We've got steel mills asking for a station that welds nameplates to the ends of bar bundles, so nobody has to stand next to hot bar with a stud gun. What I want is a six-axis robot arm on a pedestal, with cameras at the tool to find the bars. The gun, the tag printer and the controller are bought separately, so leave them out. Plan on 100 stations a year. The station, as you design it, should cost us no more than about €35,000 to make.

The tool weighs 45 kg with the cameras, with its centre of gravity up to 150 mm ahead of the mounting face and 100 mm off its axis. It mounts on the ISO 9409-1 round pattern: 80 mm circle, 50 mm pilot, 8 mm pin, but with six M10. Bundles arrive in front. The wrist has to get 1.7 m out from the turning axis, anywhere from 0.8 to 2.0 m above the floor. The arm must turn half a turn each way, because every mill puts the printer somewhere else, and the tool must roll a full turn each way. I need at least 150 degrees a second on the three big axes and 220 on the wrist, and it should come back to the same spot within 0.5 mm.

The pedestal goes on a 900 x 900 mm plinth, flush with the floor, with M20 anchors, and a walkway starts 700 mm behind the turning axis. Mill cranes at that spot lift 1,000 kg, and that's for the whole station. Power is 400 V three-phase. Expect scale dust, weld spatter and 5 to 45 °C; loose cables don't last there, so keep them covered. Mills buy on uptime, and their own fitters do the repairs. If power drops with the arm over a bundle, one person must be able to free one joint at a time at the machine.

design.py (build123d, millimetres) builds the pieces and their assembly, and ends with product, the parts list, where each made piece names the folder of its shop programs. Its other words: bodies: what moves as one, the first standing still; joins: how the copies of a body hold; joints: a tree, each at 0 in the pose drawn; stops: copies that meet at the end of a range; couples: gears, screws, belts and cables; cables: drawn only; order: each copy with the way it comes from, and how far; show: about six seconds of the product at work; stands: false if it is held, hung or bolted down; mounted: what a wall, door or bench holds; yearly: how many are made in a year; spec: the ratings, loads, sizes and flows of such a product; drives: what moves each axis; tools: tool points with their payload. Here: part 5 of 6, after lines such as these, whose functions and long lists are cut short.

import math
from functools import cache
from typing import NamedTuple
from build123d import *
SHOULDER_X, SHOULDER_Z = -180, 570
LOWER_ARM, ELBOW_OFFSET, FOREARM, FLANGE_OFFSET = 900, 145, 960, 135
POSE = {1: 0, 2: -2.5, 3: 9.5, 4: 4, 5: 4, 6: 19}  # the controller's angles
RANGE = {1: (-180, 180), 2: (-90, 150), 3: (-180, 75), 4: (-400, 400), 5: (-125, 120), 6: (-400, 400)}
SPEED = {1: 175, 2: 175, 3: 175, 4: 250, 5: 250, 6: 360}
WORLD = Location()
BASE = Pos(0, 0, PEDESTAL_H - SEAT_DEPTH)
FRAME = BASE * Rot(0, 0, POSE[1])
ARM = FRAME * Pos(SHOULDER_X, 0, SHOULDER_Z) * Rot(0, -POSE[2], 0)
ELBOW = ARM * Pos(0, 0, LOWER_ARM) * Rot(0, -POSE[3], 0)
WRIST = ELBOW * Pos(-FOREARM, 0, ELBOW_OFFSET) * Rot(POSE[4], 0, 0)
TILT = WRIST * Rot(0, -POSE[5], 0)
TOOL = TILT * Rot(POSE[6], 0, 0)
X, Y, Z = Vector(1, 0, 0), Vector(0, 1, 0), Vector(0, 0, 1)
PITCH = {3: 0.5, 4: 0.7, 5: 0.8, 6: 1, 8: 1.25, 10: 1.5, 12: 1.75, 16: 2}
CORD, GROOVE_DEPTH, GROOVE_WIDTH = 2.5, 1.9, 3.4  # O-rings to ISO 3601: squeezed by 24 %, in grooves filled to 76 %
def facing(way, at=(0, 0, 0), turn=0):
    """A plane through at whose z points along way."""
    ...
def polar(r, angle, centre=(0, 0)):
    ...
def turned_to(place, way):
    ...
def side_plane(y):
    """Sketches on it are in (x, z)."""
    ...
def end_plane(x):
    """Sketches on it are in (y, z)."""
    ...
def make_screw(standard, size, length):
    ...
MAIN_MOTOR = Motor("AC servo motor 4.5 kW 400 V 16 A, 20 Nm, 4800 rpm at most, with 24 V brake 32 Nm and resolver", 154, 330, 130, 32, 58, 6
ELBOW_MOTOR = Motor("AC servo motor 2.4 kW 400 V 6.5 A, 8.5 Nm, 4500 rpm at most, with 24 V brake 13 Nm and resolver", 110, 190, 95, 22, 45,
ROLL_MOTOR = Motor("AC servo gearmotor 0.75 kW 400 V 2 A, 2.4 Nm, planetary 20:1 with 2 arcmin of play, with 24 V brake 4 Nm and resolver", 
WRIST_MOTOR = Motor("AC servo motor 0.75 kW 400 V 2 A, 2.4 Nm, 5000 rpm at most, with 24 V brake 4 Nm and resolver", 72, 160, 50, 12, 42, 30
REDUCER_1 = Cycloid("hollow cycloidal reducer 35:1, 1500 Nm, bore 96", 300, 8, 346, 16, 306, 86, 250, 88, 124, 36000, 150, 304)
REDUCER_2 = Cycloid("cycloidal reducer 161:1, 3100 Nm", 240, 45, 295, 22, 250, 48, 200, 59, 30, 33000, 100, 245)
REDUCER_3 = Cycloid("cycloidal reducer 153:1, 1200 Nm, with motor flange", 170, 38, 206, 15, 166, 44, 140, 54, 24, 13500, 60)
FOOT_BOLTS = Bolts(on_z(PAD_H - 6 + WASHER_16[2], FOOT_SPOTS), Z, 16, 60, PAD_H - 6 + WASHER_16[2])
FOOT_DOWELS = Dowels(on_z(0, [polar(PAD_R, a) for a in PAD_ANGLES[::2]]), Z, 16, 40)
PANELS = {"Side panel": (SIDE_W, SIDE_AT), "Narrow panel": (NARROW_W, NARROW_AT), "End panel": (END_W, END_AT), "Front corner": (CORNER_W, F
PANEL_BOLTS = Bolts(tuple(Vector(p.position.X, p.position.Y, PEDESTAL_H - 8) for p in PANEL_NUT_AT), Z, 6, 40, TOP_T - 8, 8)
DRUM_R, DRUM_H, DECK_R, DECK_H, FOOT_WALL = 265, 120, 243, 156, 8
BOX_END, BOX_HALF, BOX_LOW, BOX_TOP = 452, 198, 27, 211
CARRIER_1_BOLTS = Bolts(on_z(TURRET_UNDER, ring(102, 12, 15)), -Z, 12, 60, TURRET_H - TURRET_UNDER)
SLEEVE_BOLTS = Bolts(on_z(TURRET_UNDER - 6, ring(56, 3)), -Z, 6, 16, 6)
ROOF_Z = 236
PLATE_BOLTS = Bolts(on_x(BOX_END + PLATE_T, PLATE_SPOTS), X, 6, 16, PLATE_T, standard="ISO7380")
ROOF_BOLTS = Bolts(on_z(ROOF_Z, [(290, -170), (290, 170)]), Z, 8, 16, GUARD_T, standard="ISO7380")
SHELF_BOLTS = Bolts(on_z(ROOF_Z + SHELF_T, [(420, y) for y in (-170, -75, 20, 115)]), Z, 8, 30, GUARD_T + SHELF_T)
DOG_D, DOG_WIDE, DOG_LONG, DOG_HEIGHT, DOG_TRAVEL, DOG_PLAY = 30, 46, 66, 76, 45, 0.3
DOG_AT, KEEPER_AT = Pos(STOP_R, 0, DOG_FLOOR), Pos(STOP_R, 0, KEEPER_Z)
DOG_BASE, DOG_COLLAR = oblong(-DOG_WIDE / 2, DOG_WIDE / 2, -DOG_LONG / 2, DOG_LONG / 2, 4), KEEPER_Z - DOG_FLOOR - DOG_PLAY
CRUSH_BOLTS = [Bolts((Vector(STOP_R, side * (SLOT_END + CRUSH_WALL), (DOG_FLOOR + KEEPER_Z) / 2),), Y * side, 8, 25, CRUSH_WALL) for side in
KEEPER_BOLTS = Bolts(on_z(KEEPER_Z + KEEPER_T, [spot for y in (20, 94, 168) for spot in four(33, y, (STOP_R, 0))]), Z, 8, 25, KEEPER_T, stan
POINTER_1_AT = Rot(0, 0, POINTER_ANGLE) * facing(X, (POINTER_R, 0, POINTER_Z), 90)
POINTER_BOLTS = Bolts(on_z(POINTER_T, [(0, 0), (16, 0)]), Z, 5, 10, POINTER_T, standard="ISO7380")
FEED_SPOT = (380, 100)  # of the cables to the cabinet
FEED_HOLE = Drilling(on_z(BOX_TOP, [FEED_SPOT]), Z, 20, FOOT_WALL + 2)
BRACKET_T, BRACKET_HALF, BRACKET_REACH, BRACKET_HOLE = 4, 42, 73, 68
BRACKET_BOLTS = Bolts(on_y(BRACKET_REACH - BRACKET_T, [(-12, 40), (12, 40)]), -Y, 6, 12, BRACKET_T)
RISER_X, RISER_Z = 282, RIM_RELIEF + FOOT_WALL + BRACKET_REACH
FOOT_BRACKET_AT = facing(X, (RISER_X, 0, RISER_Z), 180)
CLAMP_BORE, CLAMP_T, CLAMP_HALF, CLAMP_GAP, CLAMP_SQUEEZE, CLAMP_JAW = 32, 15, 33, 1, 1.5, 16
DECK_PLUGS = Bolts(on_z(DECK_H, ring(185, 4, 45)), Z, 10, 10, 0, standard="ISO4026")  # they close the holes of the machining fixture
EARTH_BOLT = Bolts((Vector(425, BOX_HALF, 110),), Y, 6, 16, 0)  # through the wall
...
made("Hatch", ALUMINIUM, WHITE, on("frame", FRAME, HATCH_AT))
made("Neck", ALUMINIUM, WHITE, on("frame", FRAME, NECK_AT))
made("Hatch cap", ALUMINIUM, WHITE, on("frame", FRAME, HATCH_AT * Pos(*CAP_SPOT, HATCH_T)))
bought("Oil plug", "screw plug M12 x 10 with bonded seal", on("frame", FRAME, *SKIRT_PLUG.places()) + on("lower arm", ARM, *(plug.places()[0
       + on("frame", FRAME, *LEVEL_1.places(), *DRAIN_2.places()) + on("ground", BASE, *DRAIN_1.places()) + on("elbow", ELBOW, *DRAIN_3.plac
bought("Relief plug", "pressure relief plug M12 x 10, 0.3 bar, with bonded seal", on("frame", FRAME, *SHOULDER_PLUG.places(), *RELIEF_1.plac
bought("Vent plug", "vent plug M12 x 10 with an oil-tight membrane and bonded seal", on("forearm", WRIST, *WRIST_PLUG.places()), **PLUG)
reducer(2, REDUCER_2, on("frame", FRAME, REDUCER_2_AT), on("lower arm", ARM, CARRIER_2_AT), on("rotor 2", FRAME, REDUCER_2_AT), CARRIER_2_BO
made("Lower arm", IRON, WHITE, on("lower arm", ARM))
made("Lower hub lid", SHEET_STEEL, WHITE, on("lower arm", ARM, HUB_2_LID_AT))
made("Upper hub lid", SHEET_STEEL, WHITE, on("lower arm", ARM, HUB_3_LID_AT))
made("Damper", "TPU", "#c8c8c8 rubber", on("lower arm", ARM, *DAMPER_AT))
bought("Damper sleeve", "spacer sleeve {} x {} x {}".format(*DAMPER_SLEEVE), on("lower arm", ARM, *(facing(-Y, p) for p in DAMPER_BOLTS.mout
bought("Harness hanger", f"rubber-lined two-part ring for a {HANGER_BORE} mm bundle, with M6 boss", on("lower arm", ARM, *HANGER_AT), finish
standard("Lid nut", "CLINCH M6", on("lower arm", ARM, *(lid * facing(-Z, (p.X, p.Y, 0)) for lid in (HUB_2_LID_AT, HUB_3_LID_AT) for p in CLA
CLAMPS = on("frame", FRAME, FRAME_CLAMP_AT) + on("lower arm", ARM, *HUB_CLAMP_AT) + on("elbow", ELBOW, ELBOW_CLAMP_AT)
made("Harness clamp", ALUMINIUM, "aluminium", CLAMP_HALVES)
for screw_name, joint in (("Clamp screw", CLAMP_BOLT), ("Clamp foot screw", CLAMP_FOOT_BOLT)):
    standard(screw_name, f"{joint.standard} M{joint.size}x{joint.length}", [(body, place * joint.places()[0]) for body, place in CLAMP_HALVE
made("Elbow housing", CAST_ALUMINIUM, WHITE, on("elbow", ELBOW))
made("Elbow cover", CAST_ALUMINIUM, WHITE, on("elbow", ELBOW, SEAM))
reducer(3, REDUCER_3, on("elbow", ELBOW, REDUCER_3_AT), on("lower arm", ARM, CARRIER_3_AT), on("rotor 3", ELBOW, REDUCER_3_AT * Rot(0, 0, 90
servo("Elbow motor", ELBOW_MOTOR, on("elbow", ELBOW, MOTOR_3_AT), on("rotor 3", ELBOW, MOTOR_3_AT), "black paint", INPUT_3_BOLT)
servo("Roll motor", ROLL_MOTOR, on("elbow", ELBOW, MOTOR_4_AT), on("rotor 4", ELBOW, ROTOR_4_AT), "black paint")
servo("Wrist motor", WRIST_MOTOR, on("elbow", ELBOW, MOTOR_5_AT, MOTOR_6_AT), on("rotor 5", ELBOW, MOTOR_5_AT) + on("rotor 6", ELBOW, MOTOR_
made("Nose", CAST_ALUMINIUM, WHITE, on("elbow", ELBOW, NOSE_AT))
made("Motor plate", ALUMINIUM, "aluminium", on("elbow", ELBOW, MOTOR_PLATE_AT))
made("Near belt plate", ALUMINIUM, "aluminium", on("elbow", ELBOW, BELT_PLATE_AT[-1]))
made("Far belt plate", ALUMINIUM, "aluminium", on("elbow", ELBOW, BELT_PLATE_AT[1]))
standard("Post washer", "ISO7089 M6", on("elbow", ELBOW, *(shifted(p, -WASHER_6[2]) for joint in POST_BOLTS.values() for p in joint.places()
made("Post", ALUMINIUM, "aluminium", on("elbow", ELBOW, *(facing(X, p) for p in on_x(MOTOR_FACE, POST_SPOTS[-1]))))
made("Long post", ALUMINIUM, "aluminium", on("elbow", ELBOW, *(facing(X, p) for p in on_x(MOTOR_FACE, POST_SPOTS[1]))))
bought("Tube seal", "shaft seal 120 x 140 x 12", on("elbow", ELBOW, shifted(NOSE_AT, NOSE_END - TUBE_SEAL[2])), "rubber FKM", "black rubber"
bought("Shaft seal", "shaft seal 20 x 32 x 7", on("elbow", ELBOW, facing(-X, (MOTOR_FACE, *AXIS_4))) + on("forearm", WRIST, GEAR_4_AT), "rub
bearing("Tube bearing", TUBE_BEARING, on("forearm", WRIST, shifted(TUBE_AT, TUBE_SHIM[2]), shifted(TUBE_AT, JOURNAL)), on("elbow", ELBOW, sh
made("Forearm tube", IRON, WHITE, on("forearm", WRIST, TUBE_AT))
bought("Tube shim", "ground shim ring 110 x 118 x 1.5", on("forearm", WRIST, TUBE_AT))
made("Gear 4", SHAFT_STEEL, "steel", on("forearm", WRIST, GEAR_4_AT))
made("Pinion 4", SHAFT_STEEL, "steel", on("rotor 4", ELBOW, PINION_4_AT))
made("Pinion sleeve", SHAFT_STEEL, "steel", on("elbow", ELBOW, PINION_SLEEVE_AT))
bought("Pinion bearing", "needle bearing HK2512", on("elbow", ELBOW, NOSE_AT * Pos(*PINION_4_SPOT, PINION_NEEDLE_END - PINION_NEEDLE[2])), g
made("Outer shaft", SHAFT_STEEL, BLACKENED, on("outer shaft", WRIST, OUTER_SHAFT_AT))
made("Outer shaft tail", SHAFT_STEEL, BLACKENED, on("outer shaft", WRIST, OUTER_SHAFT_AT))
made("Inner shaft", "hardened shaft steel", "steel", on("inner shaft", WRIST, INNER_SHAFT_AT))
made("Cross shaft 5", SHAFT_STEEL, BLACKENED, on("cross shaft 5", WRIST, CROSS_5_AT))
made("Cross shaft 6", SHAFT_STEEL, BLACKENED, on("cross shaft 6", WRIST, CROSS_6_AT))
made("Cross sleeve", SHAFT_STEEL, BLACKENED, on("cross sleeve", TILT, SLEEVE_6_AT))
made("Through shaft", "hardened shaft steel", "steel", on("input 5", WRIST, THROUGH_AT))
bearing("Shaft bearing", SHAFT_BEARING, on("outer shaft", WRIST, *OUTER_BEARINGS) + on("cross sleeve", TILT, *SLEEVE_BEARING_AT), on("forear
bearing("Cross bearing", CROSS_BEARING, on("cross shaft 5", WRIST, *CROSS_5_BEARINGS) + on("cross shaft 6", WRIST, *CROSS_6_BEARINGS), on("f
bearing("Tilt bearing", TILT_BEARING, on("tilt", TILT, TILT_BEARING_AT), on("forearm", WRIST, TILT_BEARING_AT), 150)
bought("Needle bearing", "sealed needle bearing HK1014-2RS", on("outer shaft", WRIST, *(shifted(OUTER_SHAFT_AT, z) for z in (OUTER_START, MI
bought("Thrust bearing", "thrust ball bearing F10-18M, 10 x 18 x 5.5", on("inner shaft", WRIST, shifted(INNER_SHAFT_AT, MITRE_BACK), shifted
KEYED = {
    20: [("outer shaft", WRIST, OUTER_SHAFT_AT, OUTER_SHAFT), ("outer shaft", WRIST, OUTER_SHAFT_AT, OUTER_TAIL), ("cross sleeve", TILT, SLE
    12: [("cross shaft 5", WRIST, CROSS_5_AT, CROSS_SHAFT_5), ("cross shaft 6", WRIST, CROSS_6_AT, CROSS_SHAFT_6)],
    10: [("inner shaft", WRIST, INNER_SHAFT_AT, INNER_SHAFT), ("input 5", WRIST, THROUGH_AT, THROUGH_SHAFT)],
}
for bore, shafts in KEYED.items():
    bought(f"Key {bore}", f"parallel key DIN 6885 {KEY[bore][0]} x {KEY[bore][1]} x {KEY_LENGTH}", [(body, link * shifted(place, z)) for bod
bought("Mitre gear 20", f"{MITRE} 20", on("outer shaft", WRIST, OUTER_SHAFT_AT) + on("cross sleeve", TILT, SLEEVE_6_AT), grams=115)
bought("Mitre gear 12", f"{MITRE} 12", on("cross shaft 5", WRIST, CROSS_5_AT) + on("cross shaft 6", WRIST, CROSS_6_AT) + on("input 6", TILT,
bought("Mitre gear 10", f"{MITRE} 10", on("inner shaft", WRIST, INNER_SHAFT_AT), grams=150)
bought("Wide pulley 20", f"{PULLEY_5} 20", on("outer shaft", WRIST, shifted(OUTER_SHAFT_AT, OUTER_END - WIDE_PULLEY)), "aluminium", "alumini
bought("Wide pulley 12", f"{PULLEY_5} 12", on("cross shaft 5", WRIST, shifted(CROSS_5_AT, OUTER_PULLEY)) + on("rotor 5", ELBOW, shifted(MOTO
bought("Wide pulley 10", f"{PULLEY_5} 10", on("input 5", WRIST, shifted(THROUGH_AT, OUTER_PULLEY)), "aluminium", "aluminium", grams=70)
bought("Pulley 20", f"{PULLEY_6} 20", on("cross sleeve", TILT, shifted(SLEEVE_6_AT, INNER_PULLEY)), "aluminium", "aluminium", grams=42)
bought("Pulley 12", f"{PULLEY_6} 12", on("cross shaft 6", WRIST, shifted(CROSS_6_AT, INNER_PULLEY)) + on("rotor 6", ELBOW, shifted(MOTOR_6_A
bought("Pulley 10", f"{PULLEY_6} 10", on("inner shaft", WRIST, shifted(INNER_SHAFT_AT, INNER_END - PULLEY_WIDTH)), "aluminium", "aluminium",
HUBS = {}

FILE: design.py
for bore in KEYED:
    for screw_name, hub_name, joint in (("Mitre screw", "Mitre gear", mitre_screw(bore)), ("Pulley screw", "Pulley", pulley_screw(bore)), ("Pulley screw", "Wide pulley", pulley_screw(bore, WIDE_PULLEY))):
        PIECES[f"{hub_name} {bore}"]["threads"] = joint.threads()
        for k, (hub_body, hub_place) in enumerate(COPIES[f"{hub_name} {bore}"], 1):
            standard(screw_name, f"ISO4026 M{joint.size}x{joint.length}", COPIES.get(screw_name, []) + on(hub_body, hub_place, *joint.places()), finish=BLACKENED)
            HUBS[f"{hub_name} {bore}-{k}"] = f"{screw_name}-{len(COPIES[screw_name])}"
# At the peak the belts of both axes pull 20 N a millimetre of their width.
BELT = "high-power timing belt HTD"
bought("Wide elbow belt", f"{BELT} 280-5M-15", on("elbow", ELBOW, facing(X, (PULLEY_5_X, *AXIS_4), 180 - BELT_ANGLE)), "rubber", "black rubber")
bought("Elbow belt", f"{BELT} 280-5M-09", on("elbow", ELBOW, facing(X, (PULLEY_6_X, *AXIS_4), BELT_ANGLE)), "rubber", "black rubber")
bought("Wrist belt 5", f"{BELT} 480-5M-15", on("forearm", WRIST, shifted(THROUGH_AT, OUTER_PULLEY)), "rubber", "black rubber")
bought("Wrist belt 6", f"{BELT} 365-5M-09", on("forearm", WRIST, shifted(THROUGH_AT, INNER_PULLEY)), "rubber", "black rubber")
IDLER = f"eccentric tension roller {IDLER_D} x {IDLER_WIDTH}, with sealed ball bearings"
bought("Idler hub", IDLER, on("forearm", WRIST, *IDLER_AT.values()), grams=50)
bought("Idler roller", IDLER, [(f"idler {n}", WRIST * place) for n, place in IDLER_AT.items()], grams=75)
for n, joint in IDLER_BOLTS.items():
    bought(f"Idler spacer {n}", f"spacer sleeve 5.3 x 10 x {joint.grip - IDLER_WIDTH}", on("forearm", WRIST, facing(Y, joint.mouths[0])), finish="zinc steel")

WAVE_5, CYCLOID_6 = "strain wave reducer size 32, 100:1, with cross roller bearing", "cycloidal bearing reducer 67:1, 120 Nm, tilting moment 500 Nm, with input shaft"
made("Wrist housing", CAST_ALUMINIUM, WHITE, on("forearm", WRIST))
standard("Wrist O ring", f"ORING {WRIST_O_RING}x{CORD}", on("forearm", WRIST, end_plane(WRIST_BACK - GROOVE_DEPTH / 2)))
made("Cheek cover", CAST_ALUMINIUM, WHITE, on("forearm", WRIST, CHEEK_AT))
made("Zero mark", SHEET_STEEL, WHITE, on("forearm", WRIST, CHEEK_AT))
bought("Lead clip", "rubber-lined P-clip for an 8 mm cable", on("forearm", WRIST, CLIP_AT), finish="zinc steel")
made("Belt cover", CAST_ALUMINIUM, WHITE, on("forearm", WRIST, BELT_COVER_AT))
made("Cross block", ALUMINIUM, "aluminium", on("forearm", WRIST, BLOCK_AT))
made("Tilt body", IRON, WHITE, on("tilt", TILT))
made("Trunnion", SHAFT_STEEL, BLACKENED, on("tilt", TILT, THROUGH_AT))
bought("Reducer 5 case", WAVE_5, on("forearm", WRIST, REDUCER_5_AT), grams=1500)
bought("Reducer 5 output", WAVE_5, on("tilt", TILT, REDUCER_5_AT), grams=1350, threads=OUTPUT_5_BOLTS.within(REDUCER_5_AT).threads())
bought("Reducer 5 input", WAVE_5, on("input 5", WRIST, REDUCER_5_AT), grams=400)
bought("Reducer 6 case", CYCLOID_6, on("tilt", TILT, REDUCER_6_AT), finish=WHITE, grams=1500)
bought("Reducer 6 output", CYCLOID_6, on("flange", TOOL, REDUCER_6_AT), grams=850, threads=OUTPUT_6_BOLTS.within(REDUCER_6_AT).threads())
bought("Reducer 6 input", CYCLOID_6, on("input 6", TILT, INPUT_6_AT), grams=400)

BOX_SOCKET_AT = BOX_AT * facing(X, BOX_SOCKET.mouths[0])
made("Tool flange", SHAFT_STEEL, "steel", on("flange", TOOL, TOOL_AT))
standard("Dowel", f"ISO2338 {DOWEL[0]}x{DOWEL[1]}", on("flange", TOOL, TOOL_AT * Pos(*DOWEL_SPOT, FLANGE_OFFSET - DOWEL[1] / 2)))
made("Adapter", ALUMINIUM, "aluminium", on("flange", TOOL, TOOL_AT))
made("Back plate", ALUMINIUM, "#b4b4b4 paint", on("flange", TOOL, BACK_AT))
made("Front plate", ALUMINIUM, "black anodised aluminium", on("flange", TOOL, FRONT_AT))
made("Camera box", "aluminium 6063-T6", "#b4b4b4 paint", on("flange", TOOL, BOX_AT))

made("Trim", "silicone", "#e2600a rubber", on("flange", TOOL, TRIM_AT))
bought("Window", "toughened glass 156 x 72 x 3", on("flange", TOOL, shifted(FRONT_AT, FRONT_T)), "glass", "clear", grams=84)
bought("Camera", "machine vision camera with lens, powered over Ethernet, 3 W", on("flange", TOOL, *(FRONT_AT * Pos(*spot) for spot in CAMERA_SPOTS)), "aluminium", "black paint", grams=210)
bought("Box socket", "panel socket M12, 8 pins, X-coded", on("flange", TOOL, BOX_SOCKET_AT), "brass", "chrome", grams=22, threads=male(12, 1.5, 0, -14))
standard("Box socket nut", "ISO4035 M12x1.5", on("flange", TOOL, shifted(BOX_SOCKET_AT, -BOX_WALL) * Rot(180, 0, 0)))

# Axes 1 to 4 run in oil, and each has a drain at its lowest place. The rooms of the wrist's mitre gears are half filled with semi-fluid grease, NLGI 00,
# shut off from the belts by O-rings and sealed bearings, and vented through membranes.
# Motor plate, gear 4, covers, hatch, connector plate and the box's plates are bedded in flange sealant, which has no thickness here
GROOVES = {
    REDUCER_1.case_ring: on("frame", FRAME, REDUCER_1_AT * facing(-Z)), REDUCER_1.carrier_ring: on("ground", BASE, shifted(REDUCER_1_AT, REDUCER_1.face)),
    REDUCER_2.case_ring: on("frame", FRAME, REDUCER_2_AT * facing(-Z)), REDUCER_2.carrier_ring: on("lower arm", ARM, shifted(CARRIER_2_AT, REDUCER_2.face)),
    REDUCER_3.carrier_ring: on("lower arm", ARM, shifted(CARRIER_3_AT, REDUCER_3.face)), MAIN_MOTOR.o_ring: on("frame", FRAME, MOTOR_1_AT, MOTOR_2_AT),
    ELBOW_MOTOR.o_ring: on("elbow", ELBOW, MOTOR_3_AT), ROLL_MOTOR.o_ring: on("elbow", ELBOW, MOTOR_4_AT), OUTPUT_5_RING: on("tilt", TILT, shifted(REDUCER_5_AT, OUTPUT_5_Y - SEAT_5_Y)),
}
for bore, faces in GROOVES.items():
    standard(f"O ring {bore}", f"ORING {bore}x{CORD}", [(body, shifted(place, -GROOVE_DEPTH / 2)) for body, place in faces])
PILOT_RINGS = {SLEEVE_RING: on("ground", BASE, shifted(SLEEVE_AT, SLEEVE_RING_Z)), TRUNNION_RING: on("tilt", TILT, shifted(THROUGH_AT, TRUNNION_RING_Z)), CASE_6_RING: on("tilt", TILT, shifted(REDUCER_6_AT, CASE_6_RING_Z))}
for bore, copies in PILOT_RINGS.items():
    standard(f"O ring {bore}", f"ORING {bore}x{CORD}", copies)
bought("Block O ring", f"O-ring ISO 3601, {BLOCK_RING} x {CORD}", on("forearm", WRIST, shifted(BLOCK_AT, WRIST_FAR - GROOVE_DEPTH / 2)), "rubber NBR", "black rubber")

# The bolts of reducers, flange, stop pin and foot are of class 12.9, button heads 10.9, the other screws 8.8. All get thread locker, which also seals the holes that run into oil.
SCREWS = {
    "Earth screw": ("ground", BASE, EARTH_BOLT), "Pinion 1 screw": ("rotor 1", FRAME * PINION_1_AT, PINION_1_SCREW), "Pinion 4 screw": ("rotor 4", ELBOW * PINION_4_AT, PINION_4_SCREW),
    "Input 2 bolt": ("rotor 2", FRAME * MOTOR_2_AT, INPUT_2_BOLT), "Input 3 bolt": ("rotor 3", ELBOW * MOTOR_3_AT, INPUT_3_BOLT),
    "Idler 5 screw": ("forearm", WRIST, IDLER_BOLTS[5]), "Idler 6 screw": ("forearm", WRIST, IDLER_BOLTS[6]),
    "Panel screw": ("ground", WORLD, PANEL_BOLTS), "Foot bolt": ("ground", BASE, FOOT_BOLTS), "Carrier 1 bolt": ("ground", BASE, CARRIER_1_BOLTS),
    "Sleeve screw": ("ground", BASE, SLEEVE_BOLTS), "Plate screw": ("ground", BASE, PLATE_BOLTS), "Socket screw": ("ground", BASE, SOCKET_BOLTS),
    "Customer screw": ("ground", BASE, CUSTOMER_BOLTS), "Lid screw": ("ground", BASE, LID_BOLTS), "Board screw": ("ground", BASE, BOARD_BOLTS),
    "Roof screw": ("ground", BASE, ROOF_BOLTS), "Shelf screw": ("ground", BASE, SHELF_BOLTS), "Cabinet screw": ("ground", BASE, CABINET_BOLTS),
    "Rail screw": ("ground", BASE, RAIL_BOLTS), "Cam screw": ("lock", BASE, CAM_BOLT),
    "Keeper screw": ("ground", BASE, KEEPER_BOLTS), "Deck screw": ("ground", BASE, DECK_PLUGS), "Pack screw": ("ground", BASE, BATTERY_BOLTS), "Clip screw": ("forearm", WRIST, CLIP_BOLT),
    "Near crush screw": ("ground", BASE, CRUSH_BOLTS[0]), "Far crush screw": ("ground", BASE, CRUSH_BOLTS[1]),
    "Frame screw": ("frame", FRAME, FRAME_PLUGS), "Arm screw": ("lower arm", ARM, ARM_PLUGS), "Hanger screw": ("lower arm", ARM, HANGER_BOLTS),
    "Pointer 1 screw": ("ground", BASE * POINTER_1_AT, POINTER_BOLTS), "Pointer 2 screw": ("frame", FRAME * POINTER_2_AT, POINTER_BOLTS),
    "Foot bracket screw": ("ground", BASE * FOOT_BRACKET_AT, BRACKET_BOLTS), "Frame bracket screw": ("frame", FRAME * FRAME_BRACKET_AT, BRACKET_BOLTS),
    "Case 1 bolt": ("frame", FRAME, CASE_1_BOLTS), "Gear 1 screw": ("input 1", FRAME, GEAR_1_BOLTS), "Motor 1 screw": ("frame", FRAME, MOTOR_1_BOLTS),
    "Stop bolt": ("frame", FRAME, STOP_BOLT), "Case 2 bolt": ("frame", FRAME, CASE_2_BOLTS), "Motor 2 screw": ("frame", FRAME, MOTOR_2_BOLTS),
    "Hatch screw": ("frame", FRAME, HATCH_BOLTS), "Neck screw": ("frame", FRAME, NECK_BOLTS),
    "Carrier 2 bolt": ("lower arm", ARM, CARRIER_2_BOLTS), "Carrier 3 bolt": ("lower arm", ARM, CARRIER_3_BOLTS), "Damper screw": ("lower arm", ARM, DAMPER_BOLTS),
    "Lower lid screw": ("lower arm", ARM, HUB_2_BOLTS), "Upper lid screw": ("lower arm", ARM, HUB_3_BOLTS),
    "Case 3 bolt": ("elbow", ELBOW, CASE_3_BOLTS), "Motor 3 screw": ("elbow", ELBOW, MOTOR_3_BOLTS), "Cover screw": ("elbow", ELBOW, COVER_BOLTS),
    "Nose bolt": ("elbow", ELBOW, NOSE_BOLTS), "Motor plate screw": ("elbow", ELBOW, MOTOR_PLATE_BOLTS), "Post screw": ("elbow", ELBOW, POST_BOLTS[-1]), "Long post screw": ("elbow", ELBOW, POST_BOLTS[1]),
    "Post foot screw": ("elbow", ELBOW, POST_FOOT_BOLTS), "Pinion sleeve screw": ("elbow", ELBOW, PINION_SLEEVE_SCREW), "Access screw, thread lock": ("elbow", ELBOW, ACCESS_PLUG),
    "Motor 4 screw": ("elbow", ELBOW, MOTOR_4_BOLTS), "Motor 5 screw": ("elbow", ELBOW, MOTOR_5_BOLTS), "Motor 6 screw": ("elbow", ELBOW, MOTOR_6_BOLTS),
    "Gear 4 screw": ("forearm", WRIST, GEAR_4_BOLTS), "Wrist bolt": ("forearm", WRIST, WRIST_BOLTS), "Case 5 screw": ("forearm", WRIST, CASE_5_BOLTS),
    "Cheek screw": ("forearm", WRIST, CHEEK_BOLTS), "Block screw": ("forearm", WRIST, BLOCK_BOLTS), "Belt cover screw": ("forearm", WRIST, BELT_COVER_BOLTS),
    "Mark screw": ("forearm", WRIST, MARK_BOLTS), "Output 5 bolt": ("tilt", TILT, OUTPUT_5_BOLTS), "Trunnion screw": ("tilt", TILT, TRUNNION_BOLTS), "Case 6 screw": ("tilt", TILT, CASE_6_BOLTS),
    "Flange screw": ("flange", TOOL, OUTPUT_6_BOLTS), "Adapter bolt": ("flange", TOOL, ADAPTER_BOLTS), "Stem screw": ("flange", TOOL, STEM_BOLTS),
    "Camera screw": ("flange", TOOL, CAMERA_BOLTS), "Near box screw": ("flange", TOOL, BOX_NEAR_BOLTS), "Far box screw": ("flange", TOOL, BOX_FAR_BOLTS),
}
SCREW_FINISH = {"Neck screw": "zinc steel", "Socket screw": "zinc steel", "Customer screw": "zinc steel", "Near box screw": ORANGE, "Far box screw": ORANGE}
for screw_name, (screw_body, screw_link, joint) in SCREWS.items():
    standard(screw_name, f"{joint.standard} M{joint.size}x{joint.length}", on(screw_body, screw_link, *joint.places()), finish=SCREW_FINISH.get(screw_name, BLACKENED))
standard("Grease screw", "ISO4026 M8x8", on("tilt", TILT, *GREASE_PLUG.places()), finish=BLACKENED)
bought("Vent screw", "flush vent screw M8 x 8 with an oil-tight membrane", on("tilt", TILT, *TILT_VENT.places()), finish=BLACKENED, grams=2, threads=male(8, PITCH[8], 0, -8))
DOWELS = {"Foot dowel": ("ground", BASE, FOOT_DOWELS), "Nose dowel": ("elbow", ELBOW, NOSE_DOWELS), "Motor plate dowel": ("elbow", ELBOW, MOTOR_PLATE_DOWELS), "Stem dowel": ("flange", TOOL, STEM_DOWELS)}
DIAMOND_PINS = {"Nose dowel": "Nose diamond pin", "Motor plate dowel": "Motor plate diamond pin", "Stem dowel": "Stem diamond pin"}  # the second of each pair
for dowel_name, (dowel_body, dowel_link, pins) in DOWELS.items():
    diamond_name = DIAMOND_PINS.get(dowel_name)
    standard(dowel_name, f"ISO2338 {pins.d}x{pins.length}", on(dowel_body, dowel_link, *(pins.places()[:1] if diamond_name else pins.places())))
    if diamond_name:
        bought(diamond_name, f"diamond dowel pin {pins.d} x {pins.length}, shank p6, hardened and ground", on(dowel_body, dowel_link, pins.diamond_place()))


def screw_for(joint):
    return make_screw(joint.standard, joint.size, joint.length)

def placed(name, piece=None):
    if piece is None:
        piece = screw_for(SCREWS[name][2])
    return [piece.moved(place) for _, place in COPIES[name]]


def every(*names):
    """Copies by name; a piece's name stands for all its copies."""
    return [copy for name in names for copy in ([f"{name}-{k + 1}" for k in range(len(COPIES[name]))] if name in COPIES else [name])]


def point(link, *at):
    return [round(v, 3) for v in (link * Pos(*at)).position]


def direction(link, way):
    return [round(v, 6) for v in turned_to(link, way)]


# ---------------------------------------------------------------- cables
# Rails, all but the release from the controller by the floor cables:
#   motor power, 400 V three-phase from six drives: left socket, then one power cable with earth a motor;
#     16 A (44 at the peak) in 2.5 mm2 for axes 1 and 2, 6.5 A (18) in 1.5 mm2 for axis 3, 2 A (6) in 0.75 mm2 for axes 4 to 6
#   brakes, 24 V 3 A through the stop relay's contacts, fused at 5 A in the controller: left socket, brake board, then the brake pair of each power cable
#   release by hand, 24 V 0.8 A that no stop switches, fused at 2 A, from the cabinet's battery: two more cores of its mains cable, all insulated for 230 V, two pins of the left socket that the floor cable leaves free,
#     brake board, button, selector, then one brake
#   measuring, 24 V 0.1 A and an RS-422 link: right socket, signal board with the battery behind a blocking diode, then one screened cable a resolver
#   cabinet, 230 V 1 A: left socket, terminals, breaker, supply; its 24 V 5 A goes back to the terminals, and to the network unit and the battery
#   earth: left socket to the connector plate and the foot; terminals to the cabinet and its door
#   cameras, two powered 100 Mbit links in one cable: network unit, harness, outlet on the elbow, coiled lead, socket on the box; the uplink goes to the right socket
# The stop circuit lies in the controller, and stops in category 1: the drives brake the arm, the brakes close, and then motor power drops.
# All cables in the arm are torsion cables for 360 degrees a metre each way; their clamps are closed with each axis at the middle of its range, and the axes twist them by 300 at most.
LINK = {"ground": BASE, "door": BASE, "frame": FRAME, "lower arm": ARM, "elbow": ELBOW, "forearm": WRIST, "tilt": TILT, "flange": TOOL}


def way(body, *spots):
    return [(body, (LINK[body] * Pos(*spot)).position) for spot in spots]


def in_cabinet(*spots, body="ground"):
    return [(body, (BASE * CABINET_AT * Pos(*spot)).position) for spot in spots]


def to_lug(k):
    body, place = LUGS[k - 1]
    return [(body, (place * Pos(LUG_REACH + lead, 0, 2.5)).position) for lead in (14, 0)]


def sections(route):
    """A plane across the bundle at each point; they don't twist along it."""
    across, planes = Y, []
    for k, (_, at) in enumerate(route):
        ahead = heading(route, k)
        across = (across - ahead * across.dot(ahead)).normalized()
        planes.append(Plane(at, across, ahead).location)
    return planes


def abreast(route, u, v):
    """The route of one cable of a bundle, u and v off its middle."""
    return [(body, (plane * Pos(u, v)).position) for (body, _), plane in zip(route, sections(route))]


def heading(route, k):
    """Along the arc through a point and its neighbours."""
    before, at, after = (route[min(max(j, 0), len(route) - 1)][1] for j in (k - 1, k, k + 1))
    return sum(((b - a) / (b - a).length ** 2 for a, b in ((before, at), (at, after)) if (b - a).length), Vector()).normalized()


def cable(d, finish, route):
    return {"d": d, "finish": finish, "through": [[body, [round(v, 1) for v in at], [round(v, 3) for v in heading(route, k)]] for k, (body, at) in enumerate(route)]}


def plug(body, place, m, side, *leads):
    """The last points of a cable, which comes along the motor to its receptacle."""
    return [(body, (LINK[body] * place * Pos(m.receptacle(side) + Z * back)).position) for back in (*leads, 8, 0)]


def header(board, spot, lead=22):
    """The first points of a cable, at its plug on a board."""
    return [("ground", (BASE * board * Pos(*spot, BOARD_T + 9 + out)).position) for out in (0, lead)]


def hose_loop(body, start, hub):
    """From a clamp's mouth out along y, across in two bends, and back into the clamp on the lower arm's hub; that lies on the joint's axis."""
    end = (LINK[body].inverse() * ARM * Pos(hub)).position
    across = Vector(end.X - start.X, 0, end.Z - start.Z).normalized()
    near, far = (Vector(p.X, end.Y + 16, p.Z) + across * side * HOSE_BEND for p, side in ((start, 1), (end, -1)))
    bends = [centre + (Y * math.sin(a) - across * math.cos(a)) * HOSE_BEND for centre, angles in ((near, (0, 45, 90)), (far, (90, 135))) for a in map(math.radians, angles)]
    return way(body, start, start + Y * 50, *bends) + way("lower arm", hub + Y * 16, hub + Y * 8, hub)


def clamp_mouth(place):
    return (place * Pos(0, 0, CLAMP_T + 2)).position


HOSE_D, HOSE_BEND = 30, 90
RISER = (way("ground", *((RISER_X + x, 0, RISER_Z) for x in (16, 0, -16)), (170, 0, 72), (80, 0, 68), (22, 0, 94), (0, 0, 150), (0, 0, 156), (0, 0, 260))
         + way("frame", *((0, 0, FRAME_BRACKET_AT.position.Z + z) for z in (-20, 0, 8))))
SHOULDER_LOOP = hose_loop("frame", clamp_mouth(FRAME_CLAMP_AT), clamp_mouth(HUB_CLAMP_AT[0]))
ELBOW_LOOP = hose_loop("elbow", clamp_mouth(ELBOW_CLAMP_AT), clamp_mouth(HUB_CLAMP_AT[1]))[::-1]
HUB_BEND = [(ARM_OUTER + 4, 0), *((ARM_SKIN_Y - 39 * math.sin(a), 39 - 39 * math.cos(a)) for a in map(math.radians, (0, 45, 90)))]
CLIMB = (way("frame", (-14, 8, 432), (-46, 28, 438), (HARNESS_EXIT[0] + 3, 56, HARNESS_EXIT[1] + 4), *((HARNESS_EXIT[0], y, HARNESS_EXIT[1]) for y in (81, 90))) + SHOULDER_LOOP
         + way("lower arm", *((0, y, z) for y, z in HUB_BEND), (0, 198, 160), *((x, HANGER_Y, z + dz) for x, z in HANGER_SPOTS for dz in (-10, 0, 10)), (10, 198, 750), *((0, y, LOWER_ARM - z) for y, z in HUB_BEND[::-1]))
         + ELBOW_LOOP + way("elbow", *((ELBOW_EXIT[0], y, ELBOW_EXIT[1]) for y in (ELBOW_FAR, 105)), (-126, 78, 238), (-90, 68, 240)))
LANES = {1: (polar(24, 0), polar(22, -35)), 2: (polar(24, 180), polar(22, 145)), 3: ((0, 0), polar(9, 45)), 4: (polar(9, 90), polar(9, 135)), 5: (polar(9, 180), polar(9, 225)), 6: (polar(9, 270), polar(9, 315))}
CAMERA_LANE, EXIT_LANES, FEED_LANES = polar(9, 0), {1: 4, -1: -8}, [polar(4.7, a) for a in (270, 150, 30)]
POWER_D, SIGNAL_D = {1: 12, 2: 12, 3: 9, 4: 7, 5: 7, 6: 7}, 5


def branch(n, side):
    """From the bundle to a motor: side is 1 for its power cable and -1 for its resolver's."""
    s = 7 * side
    up_1, up_2 = ([exit_at + Vector(0, EXIT_LANES[side], z) for z in (-low, 0, FRAME_WALL + 2)] for exit_at, low in ((MOTOR_1_EXIT, 30), (MOTOR_2_EXIT, 66)))
    return {
        1: way("frame", (20 - s, 26 + s, 450), (58, 38 + s, 504), *up_1) + plug("frame", MOTOR_1_AT, MAIN_MOTOR, -side),
        2: way("frame", (-28, -24 - s, 428 + s), (-90, -10 - s, 410 + s), (-160, 46 + s, 396), (-222, 56 + s, 390), (-280, 30 + s, 398), *up_2, (-290, s - 16, SHOULDER_Z - 10 + 16 * side)) + plug("frame", MOTOR_2_AT, MAIN_MOTOR, -side, 200),
        3: way("elbow", (-10, 62 + s, 238), (66, 56 + s, 226), (104, 30 + s, 170), (80, 8 + s, 100), (24 + s, -20, 72)) + plug("elbow", MOTOR_3_AT, ELBOW_MOTOR, side, 40),
        4: plug("elbow", MOTOR_4_AT, ROLL_MOTOR, side, 40),
        5: way("elbow", (0, 70 + s, 226), (80, 60 + s, 200), (92, 10 + s, 150), (40, -8, 122 + s), (-45, -12, 112 + s), (-79, -44, 108 + s / 2)) + plug("elbow", MOTOR_5_AT, WRIST_MOTOR, side, 48),
        6: way("elbow", (0, 84 + s / 2, 232 + s), (84, 72, 206 + s), (104, 16 + s, 150), (50, 10, 124 + s), (-30, 12, 116 + s), (-64, 44, 116 + s / 2)) + plug("elbow", MOTOR_6_AT, WRIST_MOTOR, side, 48),
    }[n]


def feed(k):
    """Through the foot's roof, the guard and a gland, into the cabinet."""
    x, y = (a + b for a, b in zip(FEED_SPOT, FEED_LANES[k]))
    return way("ground", *((x, y, z) for z in (BOX_TOP - 24, BOX_TOP, ROOF_Z, ROOF_Z + 8))) + in_cabinet(*((*GLAND_SPOTS[k], z) for z in (-26, -22, 8, 11)))


def from_switch(spot):
    return way("ground", (PLATE_FACE - 20, *spot), (PLATE_FACE - 48, *spot))


def service_coil(y):
    """The power cables lie side by side in one turn, which opens as the connector plate is drawn out."""
    middle, pin_z = SOCKET_SPOTS[0]
    return way("ground", *((COIL_X - COIL_R * math.sin(a), y - middle * a / math.tau, pin_z + COIL_R - COIL_R * math.cos(a)) for a in map(math.radians, range(0, 361, 45))))


def service_fold(start):
    """The resolver cables lie side by side in an S, for the same reason."""
    at = (BASE.inverse() * Pos(start[-1][1])).position
    bends = [(FOLD_X[0] - FOLD_R * math.sin(a), at.Z - FOLD_R + FOLD_R * math.cos(a)) for a in map(math.radians, (0, 90, 180))]
    bends += [(FOLD_X[1] + FOLD_R * math.sin(a), at.Z - 3 * FOLD_R + FOLD_R * math.cos(a)) for a in map(math.radians, (0, 90, 180))]
    return start + way("ground", *((x, at.Y - 2 * k, z) for k, (x, z) in enumerate(bends)), (342, at.Y / 2, at.Z - 4 * FOLD_R))


def lead_coil(body, x, centre, start, turns):
    """A coil of the cameras' lead along -x, from the angle start; at each end the lead bends into the coil's direction within a quarter turn."""
    last = round(8 * turns)
    steps = [(0, 0), *((k, LEAD_RUN_IN) for k in range(2, last - 1)), (last, 2 * LEAD_RUN_IN)]
    return way(body, *((x - run - LEAD_PITCH * k / 8, *polar(LEAD_COIL_R, start + 45 * k, centre)) for k, run in steps))


LEAD_COIL_R, LEAD_PITCH, LEAD_RUN_IN = 25, 12, 45
# Every cable to the connector plate has slack for it to come out this far, and lie open for a change of the battery
SERVICE_TRAVEL, COIL_X, COIL_R, FOLD_X, FOLD_R = 150, 354, 42, (334, 378), 18
INSERT_X, PIN_ORDER = PLATE_FACE + FRAME_T - 24, (2, 5, 4, 3, 6, 1)
EARTH_WIRE = "#9acd32 plastic"
CABLES = []

for n, (power_lane, signal_lane) in LANES.items():
    trunk, pin = RISER + (CLIMB if n > 2 else []), (SOCKET_SPOTS[0][0] + 13 * (PIN_ORDER.index(n) - 2.5), SOCKET_SPOTS[0][1])
    CABLES.append(cable(POWER_D[n], "dark grey rubber", way("ground", (INSERT_X, *pin), (INSERT_X - 16, *pin)) + service_coil(pin[0]) + abreast(trunk, *power_lane) + branch(n, 1)))
    CABLES.append(cable(SIGNAL_D, "grey rubber", service_fold(header(SIGNAL_BOARD_AT, (HEADER_PITCH * (n - 3.5), HEADER_ROW))) + abreast(trunk, *signal_lane) + branch(n, -1)))
BOX_LEAD_X = -BOX_START - TRIM_T - BOX_SOCKET.mouths[0].Z
CABLES += [
    cable(7, "grey rubber", header(BRAKE_BOARD_AT, BRAKE_PLUG) + way("ground", (384, -126, 128), (408, -112, 100), (INSERT_X, -112, 99))),
    cable(6, "grey rubber", header(BRAKE_BOARD_AT, BRAKE_FEED_PLUG) + way("ground", (384, -94, 128), (408, -90, 100), (INSERT_X, -90, 99))),
    *(cable(3.5, "grey rubber", header(BRAKE_BOARD_AT, RELEASE_PLUG) + way("ground", (396, spot[0] - 14, spot[1])) + from_switch(spot)[::-1]) for spot in (SELECTOR_SPOT, BUTTON_SPOT)),
    cable(2, "grey rubber", from_switch(BUTTON_SPOT)[:1] + way("ground", (PLATE_FACE - 34, *RELEASE_WINDOW[:2])) + from_switch(SELECTOR_SPOT)[:1]),
    cable(5, "grey rubber", header(SIGNAL_BOARD_AT, SIGNAL_PLUG) + way("ground", (378, 42, 140), (404, 34, 96), (INSERT_X, 34, 92))),
    *(cable(1.5, finish, header(SIGNAL_BOARD_AT, (BATTERY_PLUG[0], BATTERY_PLUG[1] + v), 14) + way("ground", (400 - v, 154 + v, 164), (424 - v, 152 + v, 134), (BOX_END - 24 - v, BATTERY_SPOT[0] + 12, BATTERY_SPOT[1] + BATTERY[1] / 2)))
      for finish, v in (("red plastic", 1.5), ("black plastic", -1.5))),
    cable(LINE_D, "grey rubber", way("ground", (INSERT_X, -60, 99), (412, -46, 106), (406, -6, 136), (400, 26, 172), (366, 42, 186), (326, 54, 182), (316, 80, 168), (342, 96, 156), (370, 96, 163)) + feed(0) + in_cabinet((92, -60, 32), (100, -36, 30), (100, -15, 30))),
    cable(LINE_D, "grey rubber", way("ground", (INSERT_X, 70, 92), (414, 76, 84), (402, 108, 58), (380, 152, 54), (344, 170, 86), (332, 160, 132), (356, 124, 158)) + feed(1) + in_cabinet((122, -70, 36), (128, -50, 44), (128, -40, 44))),
    cable(LINE_D, "grey rubber", in_cabinet((142, -40, 44), (142, -50, 44), (146, -70, 36)) + feed(2)[::-1] + way("ground", (380, 78, 158), (364, 46, 134), (332, 26, 98)) + abreast(RISER + CLIMB, *CAMERA_LANE)[:-2]
          + way("elbow", (OUTLET_SPOT[0], 72, 210), *((OUTLET_SPOT[0], y, OUTLET_SPOT[1]) for y in (95, ELBOW_FAR - 16)))),
    # The lead's two coils stretch, so that it can wrap a turn round the tube and a turn round the adapter; it is drawn in its sleeve
    cable(LINE_D + 2 * WRAP_T, "light grey rubber", way("elbow", *((OUTLET_SPOT[0], ELBOW_FAR + y, OUTLET_SPOT[1]) for y in (10, 20)), (-200, 164, 186), (-400, 124, 176))
          + lead_coil("forearm", 500, (92, 20), 0, 4.25) + way("forearm", *((CLIP_AT * Pos(CLIP_EYE) * Pos(x, 0)).position for x in (8, -8)), (100, 104, 80), (56, 144, 52))
          + lead_coil("tilt", -20, (170, 20), 180, 4) + way("flange", (BOX_LEAD_X + 24, 138, 2), *((BOX_LEAD_X, BOX_WIDE / 2 + y, 0) for y in (20, 12)))),
    cable(5, "grey rubber", in_cabinet((0, -15, 30), (-3, -44, 30), (-21, -60, 32), (-39, -50, 34), (-41, -31, 34))),
    cable(6, "grey rubber", in_cabinet((-41, 51, 34), (-43, 76, 38), (-66, 96, 46), (-92, 84, 56), (-95, 60, 56))),
    cable(5, "grey rubber", in_cabinet((-95, -40, 56), (-90, -66, 54), (-40, -86, 44), (14, -56, 32), (20, -15, 30))),
    cable(5, "grey rubber", in_cabinet((-147, -40, 56), (-142, -72, 62), (-60, -106, 56), (30, -62, 36), (36, -15, 30))),
    cable(5, "grey rubber", in_cabinet((104, 35, 30), (104, 66, 36), (120, 84, 42), (135, 70, 44), (135, 60, 44))),
    cable(3.5, EARTH_WIRE, way("ground", (INSERT_X, -128, 76), (414, -132, 80), (408, -156, 108), (428, -162, 134)) + to_lug(1)),
    cable(3.5, EARTH_WIRE, in_cabinet((90, 35, 30), (92, 62, 24), (102, 84, 10)) + to_lug(2)),
    cable(3.5, EARTH_WIRE, in_cabinet((76, 35, 30), (80, 58, 48), (120, 40, 98), (186, -30, 108)) + in_cabinet((180, 0, 132), body="door") + to_lug(3)),
    cable(3.5, EARTH_WIRE, way("ground", (INSERT_X, -56, 76), (410, -50, 66), (350, -30, 48), (312, 60, 44), (318, 150, 60), (362, 180, 102)) + to_lug(4)),
    *(cable(4, "black rubber", way("flange", (BOX_LEAD_X, BOX_WIDE / 2 - 14, 0), (BOX_LEAD_X, y + 14, 0), (BOX_LEAD_X - 16, y, 0), (88 - FRONT_Z, y, 0))) for y, _ in CAMERA_SPOTS),
    # A slit, corrugated hose keeps spatter off the harness where it runs outside
    *(cable(HOSE_D, "light grey plastic", loop) for loop in (SHOULDER_LOOP, ELBOW_LOOP)),
    # Wrapped sleeves do the same for the cable ends at motors 1 and 2, and between the guard and the cabinet's glands
    *({**line, "d": line["d"] + 2 * WRAP_T, "finish": "light grey rubber", "through": line["through"][-spots:]} for line, spots in zip(CABLES[:4], (3, 3, 5, 5))),
    *(cable(LINE_D + 2 * WRAP_T, "light grey rubber", feed(k)[2:6]) for k in range(3)),
]

# The harness is gripped at both ends of each axis, so that it twists only between the grips, and pulls on no plug.
MOTOR_CABLES = {n: tuple((*lane, d) for lane, d in zip(LANES[n], (POWER_D[n], SIGNAL_D))) for n in LANES}
BUNDLE = sum((MOTOR_CABLES[n] for n in range(3, 7)), ((*CAMERA_LANE, LINE_D),))
TRUNK = sections(RISER + CLIMB)
ENTRY_SQUEEZE = 0.6
FRAME_ENTRY, ELBOW_ENTRY, HUB_ENTRY = ((CLAMP_BORE, wall, BUNDLE, ENTRY_SQUEEZE, CLAMP_T) for wall in (EXIT_WALL, ELBOW_EXIT_WALL, HUB_LID_T))
BRACKET_ENTRY = (BRACKET_HOLE, BRACKET_T, BUNDLE + MOTOR_CABLES[1] + MOTOR_CABLES[2], ENTRY_SQUEEZE)
MOTOR_ENTRY = (MOTOR_EXIT_D, FRAME_WALL, ((0, EXIT_LANES[1], POWER_D[1]), (0, EXIT_LANES[-1], SIGNAL_D)))
FEED_ENTRY = (FEED_HOLE.d, FOOT_WALL, tuple((*lane, LINE_D) for lane in FEED_LANES))


def gripping(spot, ahead, turn=0):
    """A copy across the harness, so far ahead of one of its points; turned by 180, it looks back along it."""
    return on(spot[0], shifted(TRUNK[(RISER + CLIMB).index(spot)] * Rot(turn, 0, 0), ahead))


def clamped(spot, wall, turn=0):
    return gripping(spot, -wall - CLAMP_T - 2, turn)


ENTRIES = {
    "Frame entry": (FRAME_ENTRY, clamped(SHOULDER_LOOP[0], EXIT_WALL)),
    "Elbow entry": (ELBOW_ENTRY, clamped(ELBOW_LOOP[-1], ELBOW_EXIT_WALL, 180)),
    "Grommet": (HUB_ENTRY, clamped(SHOULDER_LOOP[-1], HUB_LID_T, 180) + clamped(ELBOW_LOOP[0], HUB_LID_T)),
    "Bracket entry": (BRACKET_ENTRY, gripping(RISER[1], -BRACKET_T) + gripping(RISER[-2], 0)),
    "Branch entry": (MOTOR_ENTRY, on("frame", FRAME, Pos(MOTOR_1_EXIT), Pos(MOTOR_2_EXIT))),
    "Feed entry": (FEED_ENTRY, on("ground", BASE, Pos(*FEED_SPOT, BOX_TOP - FOOT_WALL))),
}
for entry_name, ((entry_hole, _, entry_cables, *_), entry_copies) in ENTRIES.items():
    bought(entry_name, f"split cable entry for a {entry_hole} mm hole, {len(entry_cables)} cables", entry_copies, "rubber NBR", "black rubber")


# ---------------------------------------------------------------- joints and drives
def hinge(name, carrier, moves, place, **more):
    return {"name": name, "type": "hinge", "on": carrier, "moves": moves, "at": point(place, 0, 0, 0), "axis": direction(place, Z), **more}


def axis(n, carrier, moves, place):
    return hinge(f"axis {n}", carrier, moves, place, range=[end - POSE[n] for end in RANGE[n]])


def spindle(name, carrier, place):
    return hinge(name, carrier, name, place)


JOINTS = [
    axis(1, "ground", "frame", BASE * Pos(0, 0, SEAT_1 - 40)), axis(2, "frame", "lower arm", ARM * side_plane(SEAT_2_Y)), axis(3, "lower arm", "elbow", ELBOW * side_plane(SEAT_3_Y)),
    axis(4, "elbow", "forearm", WRIST * end_plane(TUBE_END - JOURNAL / 2)), axis(5, "forearm", "tilt", TILT * facing(-Y)), axis(6, "tilt", "flange", TOOL * end_plane(OUTPUT_6_X)),
    spindle("input 1", "frame", FRAME * GEAR_1_AT), spindle("rotor 1", "frame", FRAME * Pos(MOTOR_1_X, 0, MOTOR_1_Z)), spindle("rotor 2", "frame", FRAME * MOTOR_2_AT),
    spindle("rotor 3", "elbow", ELBOW * MOTOR_3_AT), spindle("rotor 4", "elbow", ELBOW * MOTOR_4_AT), spindle("rotor 5", "elbow", ELBOW * MOTOR_5_AT * Rot(180, 0, 0)), spindle("rotor 6", "elbow", ELBOW * MOTOR_6_AT * Rot(180, 0, 0)),
    spindle("input 5", "forearm", WRIST * THROUGH_AT), spindle("cross shaft 5", "forearm", WRIST * CROSS_5_AT), spindle("outer shaft", "forearm", WRIST * OUTER_SHAFT_AT),
    spindle("input 6", "tilt", TILT * INPUT_6_AT), spindle("cross sleeve", "tilt", TILT * SLEEVE_6_AT), spindle("cross shaft 6", "forearm", WRIST * CROSS_6_AT), spindle("inner shaft", "forearm", WRIST * INNER_SHAFT_AT),
    *(spindle(f"idler {n}", "forearm", WRIST * place) for n, place in IDLER_AT.items()),
    {"name": "stop dog", "type": "slide", "on": "ground", "moves": "stop dog", "at": point(BASE * DOG_AT, 0, 0, DOG_COLLAR / 2), "axis": direction(BASE, Y), "range": [-DOG_TRAVEL, DOG_TRAVEL]},
    hinge("door", "ground", "door", BASE * HINGE_AT[0], range=[0, 215], after={"lock": 90}, lifts_off=True), hinge("lock", "door", "lock", BASE * LOCK_AT, holds_by=["Lock cam-1", "Catch-1"]),
]


def couple(follows, drive, follower, driver, **how):
    return {"follows": follows, "drive": drive, "between": [follower, driver], **how}


RATIO = {1: 35, 2: 161, 3: 153, 5: 100, 6: 67}
COUPLES = [
    couple("input 1", "axis 1", "Reducer 1 input-1", "Reducer 1 carrier-1", ratio=-RATIO[1], unit=True),
    couple("rotor 1", "input 1", "Pinion 1-1", "Gear 1-1", ratio=-GEAR_1.teeth / PINION_1.teeth),
    couple("rotor 2", "axis 2", "Reducer 2 input-1", "Reducer 2 carrier-1", ratio=-RATIO[2], unit=True),
    couple("rotor 3", "axis 3", "Reducer 3 input-1", "Reducer 3 carrier-1", ratio=RATIO[3], unit=True),
    couple("rotor 4", "axis 4", "Pinion 4-1", "Gear 4-1", ratio=GEAR_4.teeth / PINION_4.teeth),
    couple("input 5", "axis 5", "Reducer 5 input-1", "Reducer 5 output-1", ratio=RATIO[5], unit=True),
    couple("cross shaft 5", "input 5", "Wide pulley 12-1", "Wide pulley 10-1", belt="Wrist belt 5-1"),
    couple("outer shaft", "cross shaft 5", "Mitre gear 20-1", "Mitre gear 12-1", ratio=-1),
    couple("rotor 5", "outer shaft", "Wide pulley 12-2", "Wide pulley 20-1", belt="Wide elbow belt-1"),
    couple("input 6", "axis 6", "Reducer 6 input-1", "Reducer 6 output-1", ratio=RATIO[6], unit=True),
    couple("cross sleeve", "input 6", "Mitre gear 20-2", "Mitre gear 12-3", ratio=-1),
    couple("cross shaft 6", "cross sleeve", "Pulley 12-1", "Pulley 20-1", belt="Wrist belt 6-1"),
    couple("inner shaft", "cross shaft 6", "Mitre gear 10-1", "Mitre gear 12-2", ratio=-1),
    couple("rotor 6", "inner shaft", "Pulley 12-2", "Pulley 10-1", belt="Elbow belt-1"),
]


def drive(n, motor, copy, rated, peak, **more):
    return {"joint": f"axis {n}", "by": [f"{motor} stator-{copy}", f"{motor} rotor-{copy}"], "rated": rated, "peak": peak, "speed": SPEED[n], "brake": True, **more}


# Rated: the motor's torque through its gearing at 85% (67% through the wrist's trains), or the rating of its reducer or belts where that is less.
# Motor 6 turns with axis 4 as well as with axis 5
DRIVES = [
    drive(1, "Main motor", 1, 1500, 3750), drive(2, "Main motor", 2, 2730, 7000), drive(3, "Elbow motor", 1, 1100, 3000),
    drive(4, "Roll motor", 1, 170, 400), drive(5, "Wrist motor", 1, 160, 430, **{"with": "axis 4"}), drive(6, "Wrist motor", 2, 82, 178, **{"with": "axis 5"}),
]


def joined(how, *pairs):
    return [[a, b, how] for first, second in pairs for a in every(first) for b in every(second)]


def pressed(name, *seats):
    """Each copy of a piece with the copy that it is pressed on or in."""
    return [[copy, seat, "press"] for copy, seat in zip(every(name), every(*seats), strict=True)]


PANEL_COPIES = every(*PANELS)
CLAMPED_ENTRIES = every("Frame entry", "Grommet", "Elbow entry")
JOINS = [
    *joined("weld", ("Column", "Floor plate"), ("Column", "Top plate"), ("Rib", "Column"), ("Rib", "Floor plate"), ("Rib", "Top plate"), ("Catch", "Cabinet"), ("Hinge pin", "Cabinet"), ("Hinge eye", "Door")),  # MAG fillets
    *joined("weld", *zip(every("Earth stud"), EARTH_AT)),
    *pressed("Panel nut", *(copy for copy in PANEL_COPIES for _ in range(2))),
    *joined("magnet", *zip(every("Panel magnet"), (copy for copy in PANEL_COPIES for _ in range(2)))),
    *joined("press", ("Rail nut", "Cabinet"), ("Standoff", "Connector plate"), ("Deck seal", "Frame"), ("Tube seal", "Nose"), ("Dowel", "Tool flange"), ("Reducer 5 input", "Through shaft")),
    *joined("press", ("Outer shaft tail", "Outer shaft"), ("Post", "Motor plate"), ("Long post", "Motor plate"), ("Foot dowel", "Top plate"), ("Nose dowel", "Elbow housing"), ("Motor plate dowel", "Nose"), ("Stem dowel", "Adapter")),
    *joined("press", ("Nose diamond pin", "Elbow housing"), ("Motor plate diamond pin", "Nose"), ("Stem diamond pin", "Adapter")),
    *pressed("Shaft seal", "Motor plate", "Gear 4"), *pressed("Damper sleeve", *every("Damper")),
    *joined("press", ("Tube bearing outer", "Nose"), ("Pinion bearing", "Pinion sleeve"), ("Tilt bearing outer", "Wrist housing")),
    # The sliding rings that locate a shaft get retaining compound; the others float, or are clamped.
    *joined("glue", ("Tube bearing inner-2", "Forearm tube"), ("Cross bearing outer", "Cross block"), ("Shaft bearing outer-1", "Forearm tube"), ("Shaft bearing outer-3", "Trunnion"), ("Shaft bearing outer-4", "Trunnion")),
    *pressed("Shaft bearing inner", "Outer shaft", "Outer shaft tail", "Cross sleeve", "Cross sleeve"),
    *pressed("Cross bearing inner", "Cross shaft 5", "Cross shaft 5", "Cross shaft 6", "Cross shaft 6"), *pressed("Needle bearing", "Outer shaft", "Outer shaft", "Outer shaft tail", "Cross sleeve"),
    *pressed("Key 20", "Outer shaft", "Outer shaft tail", *["Cross sleeve"] * 2), *pressed("Key 12", *["Cross shaft 5"] * 2, *["Cross shaft 6"] * 2), *pressed("Key 10", *["Inner shaft"] * 2, *["Through shaft"] * 2),
    # Grommets and cable entries are squeezed through their holes
    *pressed("Grommet", "Lower hub lid", "Upper hub lid"), *pressed("Guard grommet", "Guard"), *pressed("Frame entry", "Frame"), *pressed("Elbow entry", "Elbow housing"),
    *pressed("Bracket entry", "Harness bracket"), *joined("press", ("Branch entry", "Frame"), ("Feed entry", "Foot"), ("Hatch cap", "Hatch"), ("Selector knob", "Selector")),
    *pressed("Lid nut", *["Lower hub lid"] * 2, *["Upper hub lid"] * 2), *joined("clamp", *zip(every("Harness clamp"), (entry for entry in CLAMPED_ENTRIES for _ in range(2)))),
    *joined("snap", ("Supply", "Rail"), ("Breaker", "Rail"), ("Terminals", "Rail"), ("Network unit", "Rail"), ("Release battery", "Rail")),
    *joined("glue", ("Window", "Front plate"), ("Trim", "Camera box"), ("Panel magnet", "Floor plate"), ("Door gasket", "Door"), ("Rim seal", "Foot")),
]


# ---------------------------------------------------------------- order of assembly
def first(*names):
    return {"put": every(*names)}


def put(link, way, travel, *names):
    return {"put": every(*names), "from": direction(link, way), "travel": travel}


def led(link, moves, *names):
    return {"put": every(*names), "path": [direction(link, move) for move in moves]}


def group(name, *steps):
    return {"group": name, "steps": list(steps)}


def tighten(*names):
    return [put(link, joint.way, joint.length + joint.sink + 2, name) for name in names for _, link, joint in [SCREWS[name]]]

def from_aside(name, rise, centre=(0, 0, 0)):
    """Screws and washers that come in across, and then along their axes."""
    steps = []
    for copy, (_, place) in zip(every(name), COPIES[name]):
        way, out = turned_to(place, Z), place.position - Vector(centre)
        steps.append(led(WORLD, [way * rise, (out - way * out.dot(way)).normalized() * 200], copy))
    return steps


def along(copy, travel, way=Z):
    """A copy comes in along one of its own axes."""
    name, _, number = copy.rpartition("-")
    return put(COPIES[name][int(number) - 1][1], way, travel, copy)


def key(copy):
    return along(copy, 10, X)


def hub(link, way, travel, copy):
    """A gear or pulley slides onto its key, and its set screw is tightened."""
    return put(link, way, travel, copy), along(HUBS[copy], 20)


def o_ring(bore, travel=10, k=1):
    return along(f"O ring {bore}-{k}", travel)


def earth(k):
    return [along(f"Earth {part}-{k}", 15) for part in ("stud", "lug", "washer", "nut")]


def belt(name):
    # The belts are endless: each is hooked over its flanged pulley and slid onto the plain one
    return {"put": every(name), "in_place": "wound"}


def idler(n, k):
    return put(WRIST, Y, 40, f"Idler spacer {n}"), put(WRIST, Y, 20, f"Idler hub-{k}", f"Idler roller-{k}"), *tighten(f"Idler {n} screw")


def wrist_motor(n, k, plate, pulley):
    return group(f"motor {n}", first(plate), put(ELBOW, X, 60, *motor("Wrist motor", k)), *tighten(f"Motor {n} screw"), *hub(ELBOW, -X, 50, pulley))


def mount(n, moves, belt_name, washers, screws):
    """A wrist motor is set on its posts, and gets its belt and its screws before the next one comes; the wide belt lies behind the other, and goes on first."""
    return led(ELBOW, [*moves, SEAM_WAY * 380], f"@motor {n}"), belt(belt_name), led(ELBOW, [X * 350], *washers), led(ELBOW, [X * 400], screws)


def on_shaft(shaft, link, bearing_name, k):
    """A shaft with its first bearing, which is pressed on by the inner ring."""
    return group(shaft.lower(), first(shaft), put(link, -Y, 40, *rings(bearing_name, k)))


def rings(name, k):
    return f"{name} inner-{k}", f"{name} outer-{k}"


def motor(name, k=1):
    return [f"{name} {part}-{k}" for part in ("stator", "rotor", "brake", "resolver")]


def unit(n):
    return [name for name in COPIES if name.startswith(f"Reducer {n} ")]


def harness_clamp(k):
    """Both halves are closed on an entry, which then goes into its wall."""
    place, halves = CLAMPS[k - 1][1], (2 * k - 1, 2 * k)
    closed = group(f"harness clamp {k}", first(CLAMPED_ENTRIES[k - 1]), *(along(f"Harness clamp-{n}", 25, Y) for n in halves), *(along(f"Clamp screw-{n}", 32) for n in halves))
    return closed, put(place, Z, 20, f"@harness clamp {k}"), put(place, Z, 27, *(f"Clamp foot screw-{n}" for n in halves))


def hang(k, copy):
    place = [p for _, places in PANELS.values() for p in places][k]
    return [group(copy.lower(), first(copy), put(WORLD, -Z, 10, f"Panel nut-{2 * k + 1}", f"Panel nut-{2 * k + 2}")), put(place, -Z, 60, f"@{copy.lower()}")]


ORDER = [
    first("Floor plate"), put(WORLD, Z, 50, "Column"), put(WORLD, Z, 900, "Rib"), put(WORLD, Z, 50, "Top plate"),
    *(along(copy, 20, -Z) for copy in every("Panel magnet")), *(along(copy, 60, -Z) for copy in every("Corner cap")),
    *(step for k in reversed(range(len(PANEL_COPIES))) for step in hang(k, PANEL_COPIES[k])), *tighten("Panel screw"),
    group("reducer 1", first(*unit(1)), o_ring(REDUCER_1.case_ring, 70), o_ring(REDUCER_1.carrier_ring), put(FRAME, Z, 30, "Gear 1"), *tighten("Gear 1 screw")),
    group("cable sleeve", first("Cable sleeve"), o_ring(SLEEVE_RING, 220)),
    group("foot", first("Foot"), put(BASE, -Z, 20, "Rim seal"), *tighten("Deck screw"), put(BASE, Z, 70, "Crush damper"), *tighten("Near crush screw", "Far crush screw"),
          put(BASE, Z, 70, "Stop dog"), put(BASE, Z, 70, "Keeper"), *tighten("Keeper screw"), along("Oil plug-7", 100), put(BASE, Z, 40, "Feed entry")),
    group("turntable", first("Frame"), put(FRAME, -Z, 150, "Deck seal"), put(FRAME, -Z, 130, "@reducer 1"), *tighten("Case 1 bolt"), put(FRAME, -Z, 130, "Stop pin"), *tighten("Stop bolt"),
          put(BASE, -Z, 80, "@foot"), *tighten("Carrier 1 bolt"), put(BASE, -Z, 400, "@cable sleeve"), *tighten("Sleeve screw")),
    put(BASE, Z, 30, "Foot dowel"), put(BASE, Z, 50, "@turntable"), *from_aside("Foot washer", 20), *from_aside("Foot bolt", 70),
    *(group(f"bracket {k}", first(f"Harness bracket-{k}"), put(BRACKETS[k - 1][1], -Z, 15, f"Bracket entry-{k}")) for k in (1, 2)),
    led(BASE, [Z * 45, X * 250], "@bracket 1"), led(BASE, [Z * 60, X * 200], "Foot bracket screw"),
    led(FRAME, [-Y * 5, X * 34, Z * 60, -Y * 300], "@bracket 2"), led(FRAME, [-Y * 16, X * 34 + Z * 50, -Y * 300], "Frame bracket screw"),
    put(FRAME, Z, 200, "Branch entry-1"), led(FRAME, [Z * 20, -Y * 120], "Branch entry-2"),
    group("motor 1", first(*motor("Main motor", 1)), o_ring(MAIN_MOTOR.o_ring, 70), put(FRAME, -Z, 60, "Pinion 1"), *tighten("Pinion 1 screw")), put(FRAME, Z, 420, "@motor 1"), *tighten("Motor 1 screw"),
    group("reducer 2", first(*unit(2)), o_ring(REDUCER_2.case_ring, 130), o_ring(REDUCER_2.carrier_ring)), put(FRAME, Y, 280, "@reducer 2"), *tighten("Case 2 bolt"),
    group("motor 2", first(*motor("Main motor", 2)), o_ring(MAIN_MOTOR.o_ring, 70, 2)), put(FRAME, -Y, 250, "@motor 2"), *tighten("Motor 2 screw", "Input 2 bolt"),
    put(FRAME, -Y, 40, "Oil plug-1", "Relief plug-1"), put(FRAME, -Y, 120, "Oil plug-6"), put(FRAME, Y, 60, "Oil plug-5", "Relief plug-2"),
    *tighten("Frame screw"), *harness_clamp(1),
    along("Sync pointer-1", 100), along("Sync pointer-2", 60), *tighten("Pointer 1 screw", "Pointer 2 screw"),
    group("lower arm", first("Lower arm"), put(ARM, -Y, 40, "Damper"), put(ARM, -Y, 40, "Damper sleeve"), *(led(ARM, [-Y * 10, Vector(-x, 0, hub_z - z), Y * 100], copy) for copy, (x, z), hub_z in zip(every("Harness hanger"), HANGER_SPOTS, (0, LOWER_ARM))),
          *tighten("Damper screw", "Arm screw", "Hanger screw")), put(ARM, Y, 100, "@lower arm"), *tighten("Carrier 2 bolt"),
    group("shafts", first("Outer shaft"), put(WRIST, -X, 30, "Needle bearing-1"), put(WRIST, X, 50, "Needle bearing-2"), put(WRIST, X, 40, "Outer shaft tail"), put(WRIST, X, 30, "Needle bearing-3"), put(WRIST, X, 780, "Inner shaft"),
          put(WRIST, -X, 100, *rings("Shaft bearing", 1)), key("Key 20-1"), *hub(WRIST, -X, 100, "Mitre gear 20-1"), put(WRIST, -X, 30, "Thrust bearing-1"), key("Key 10-1"), *hub(WRIST, -X, 40, "Mitre gear 10-1")),
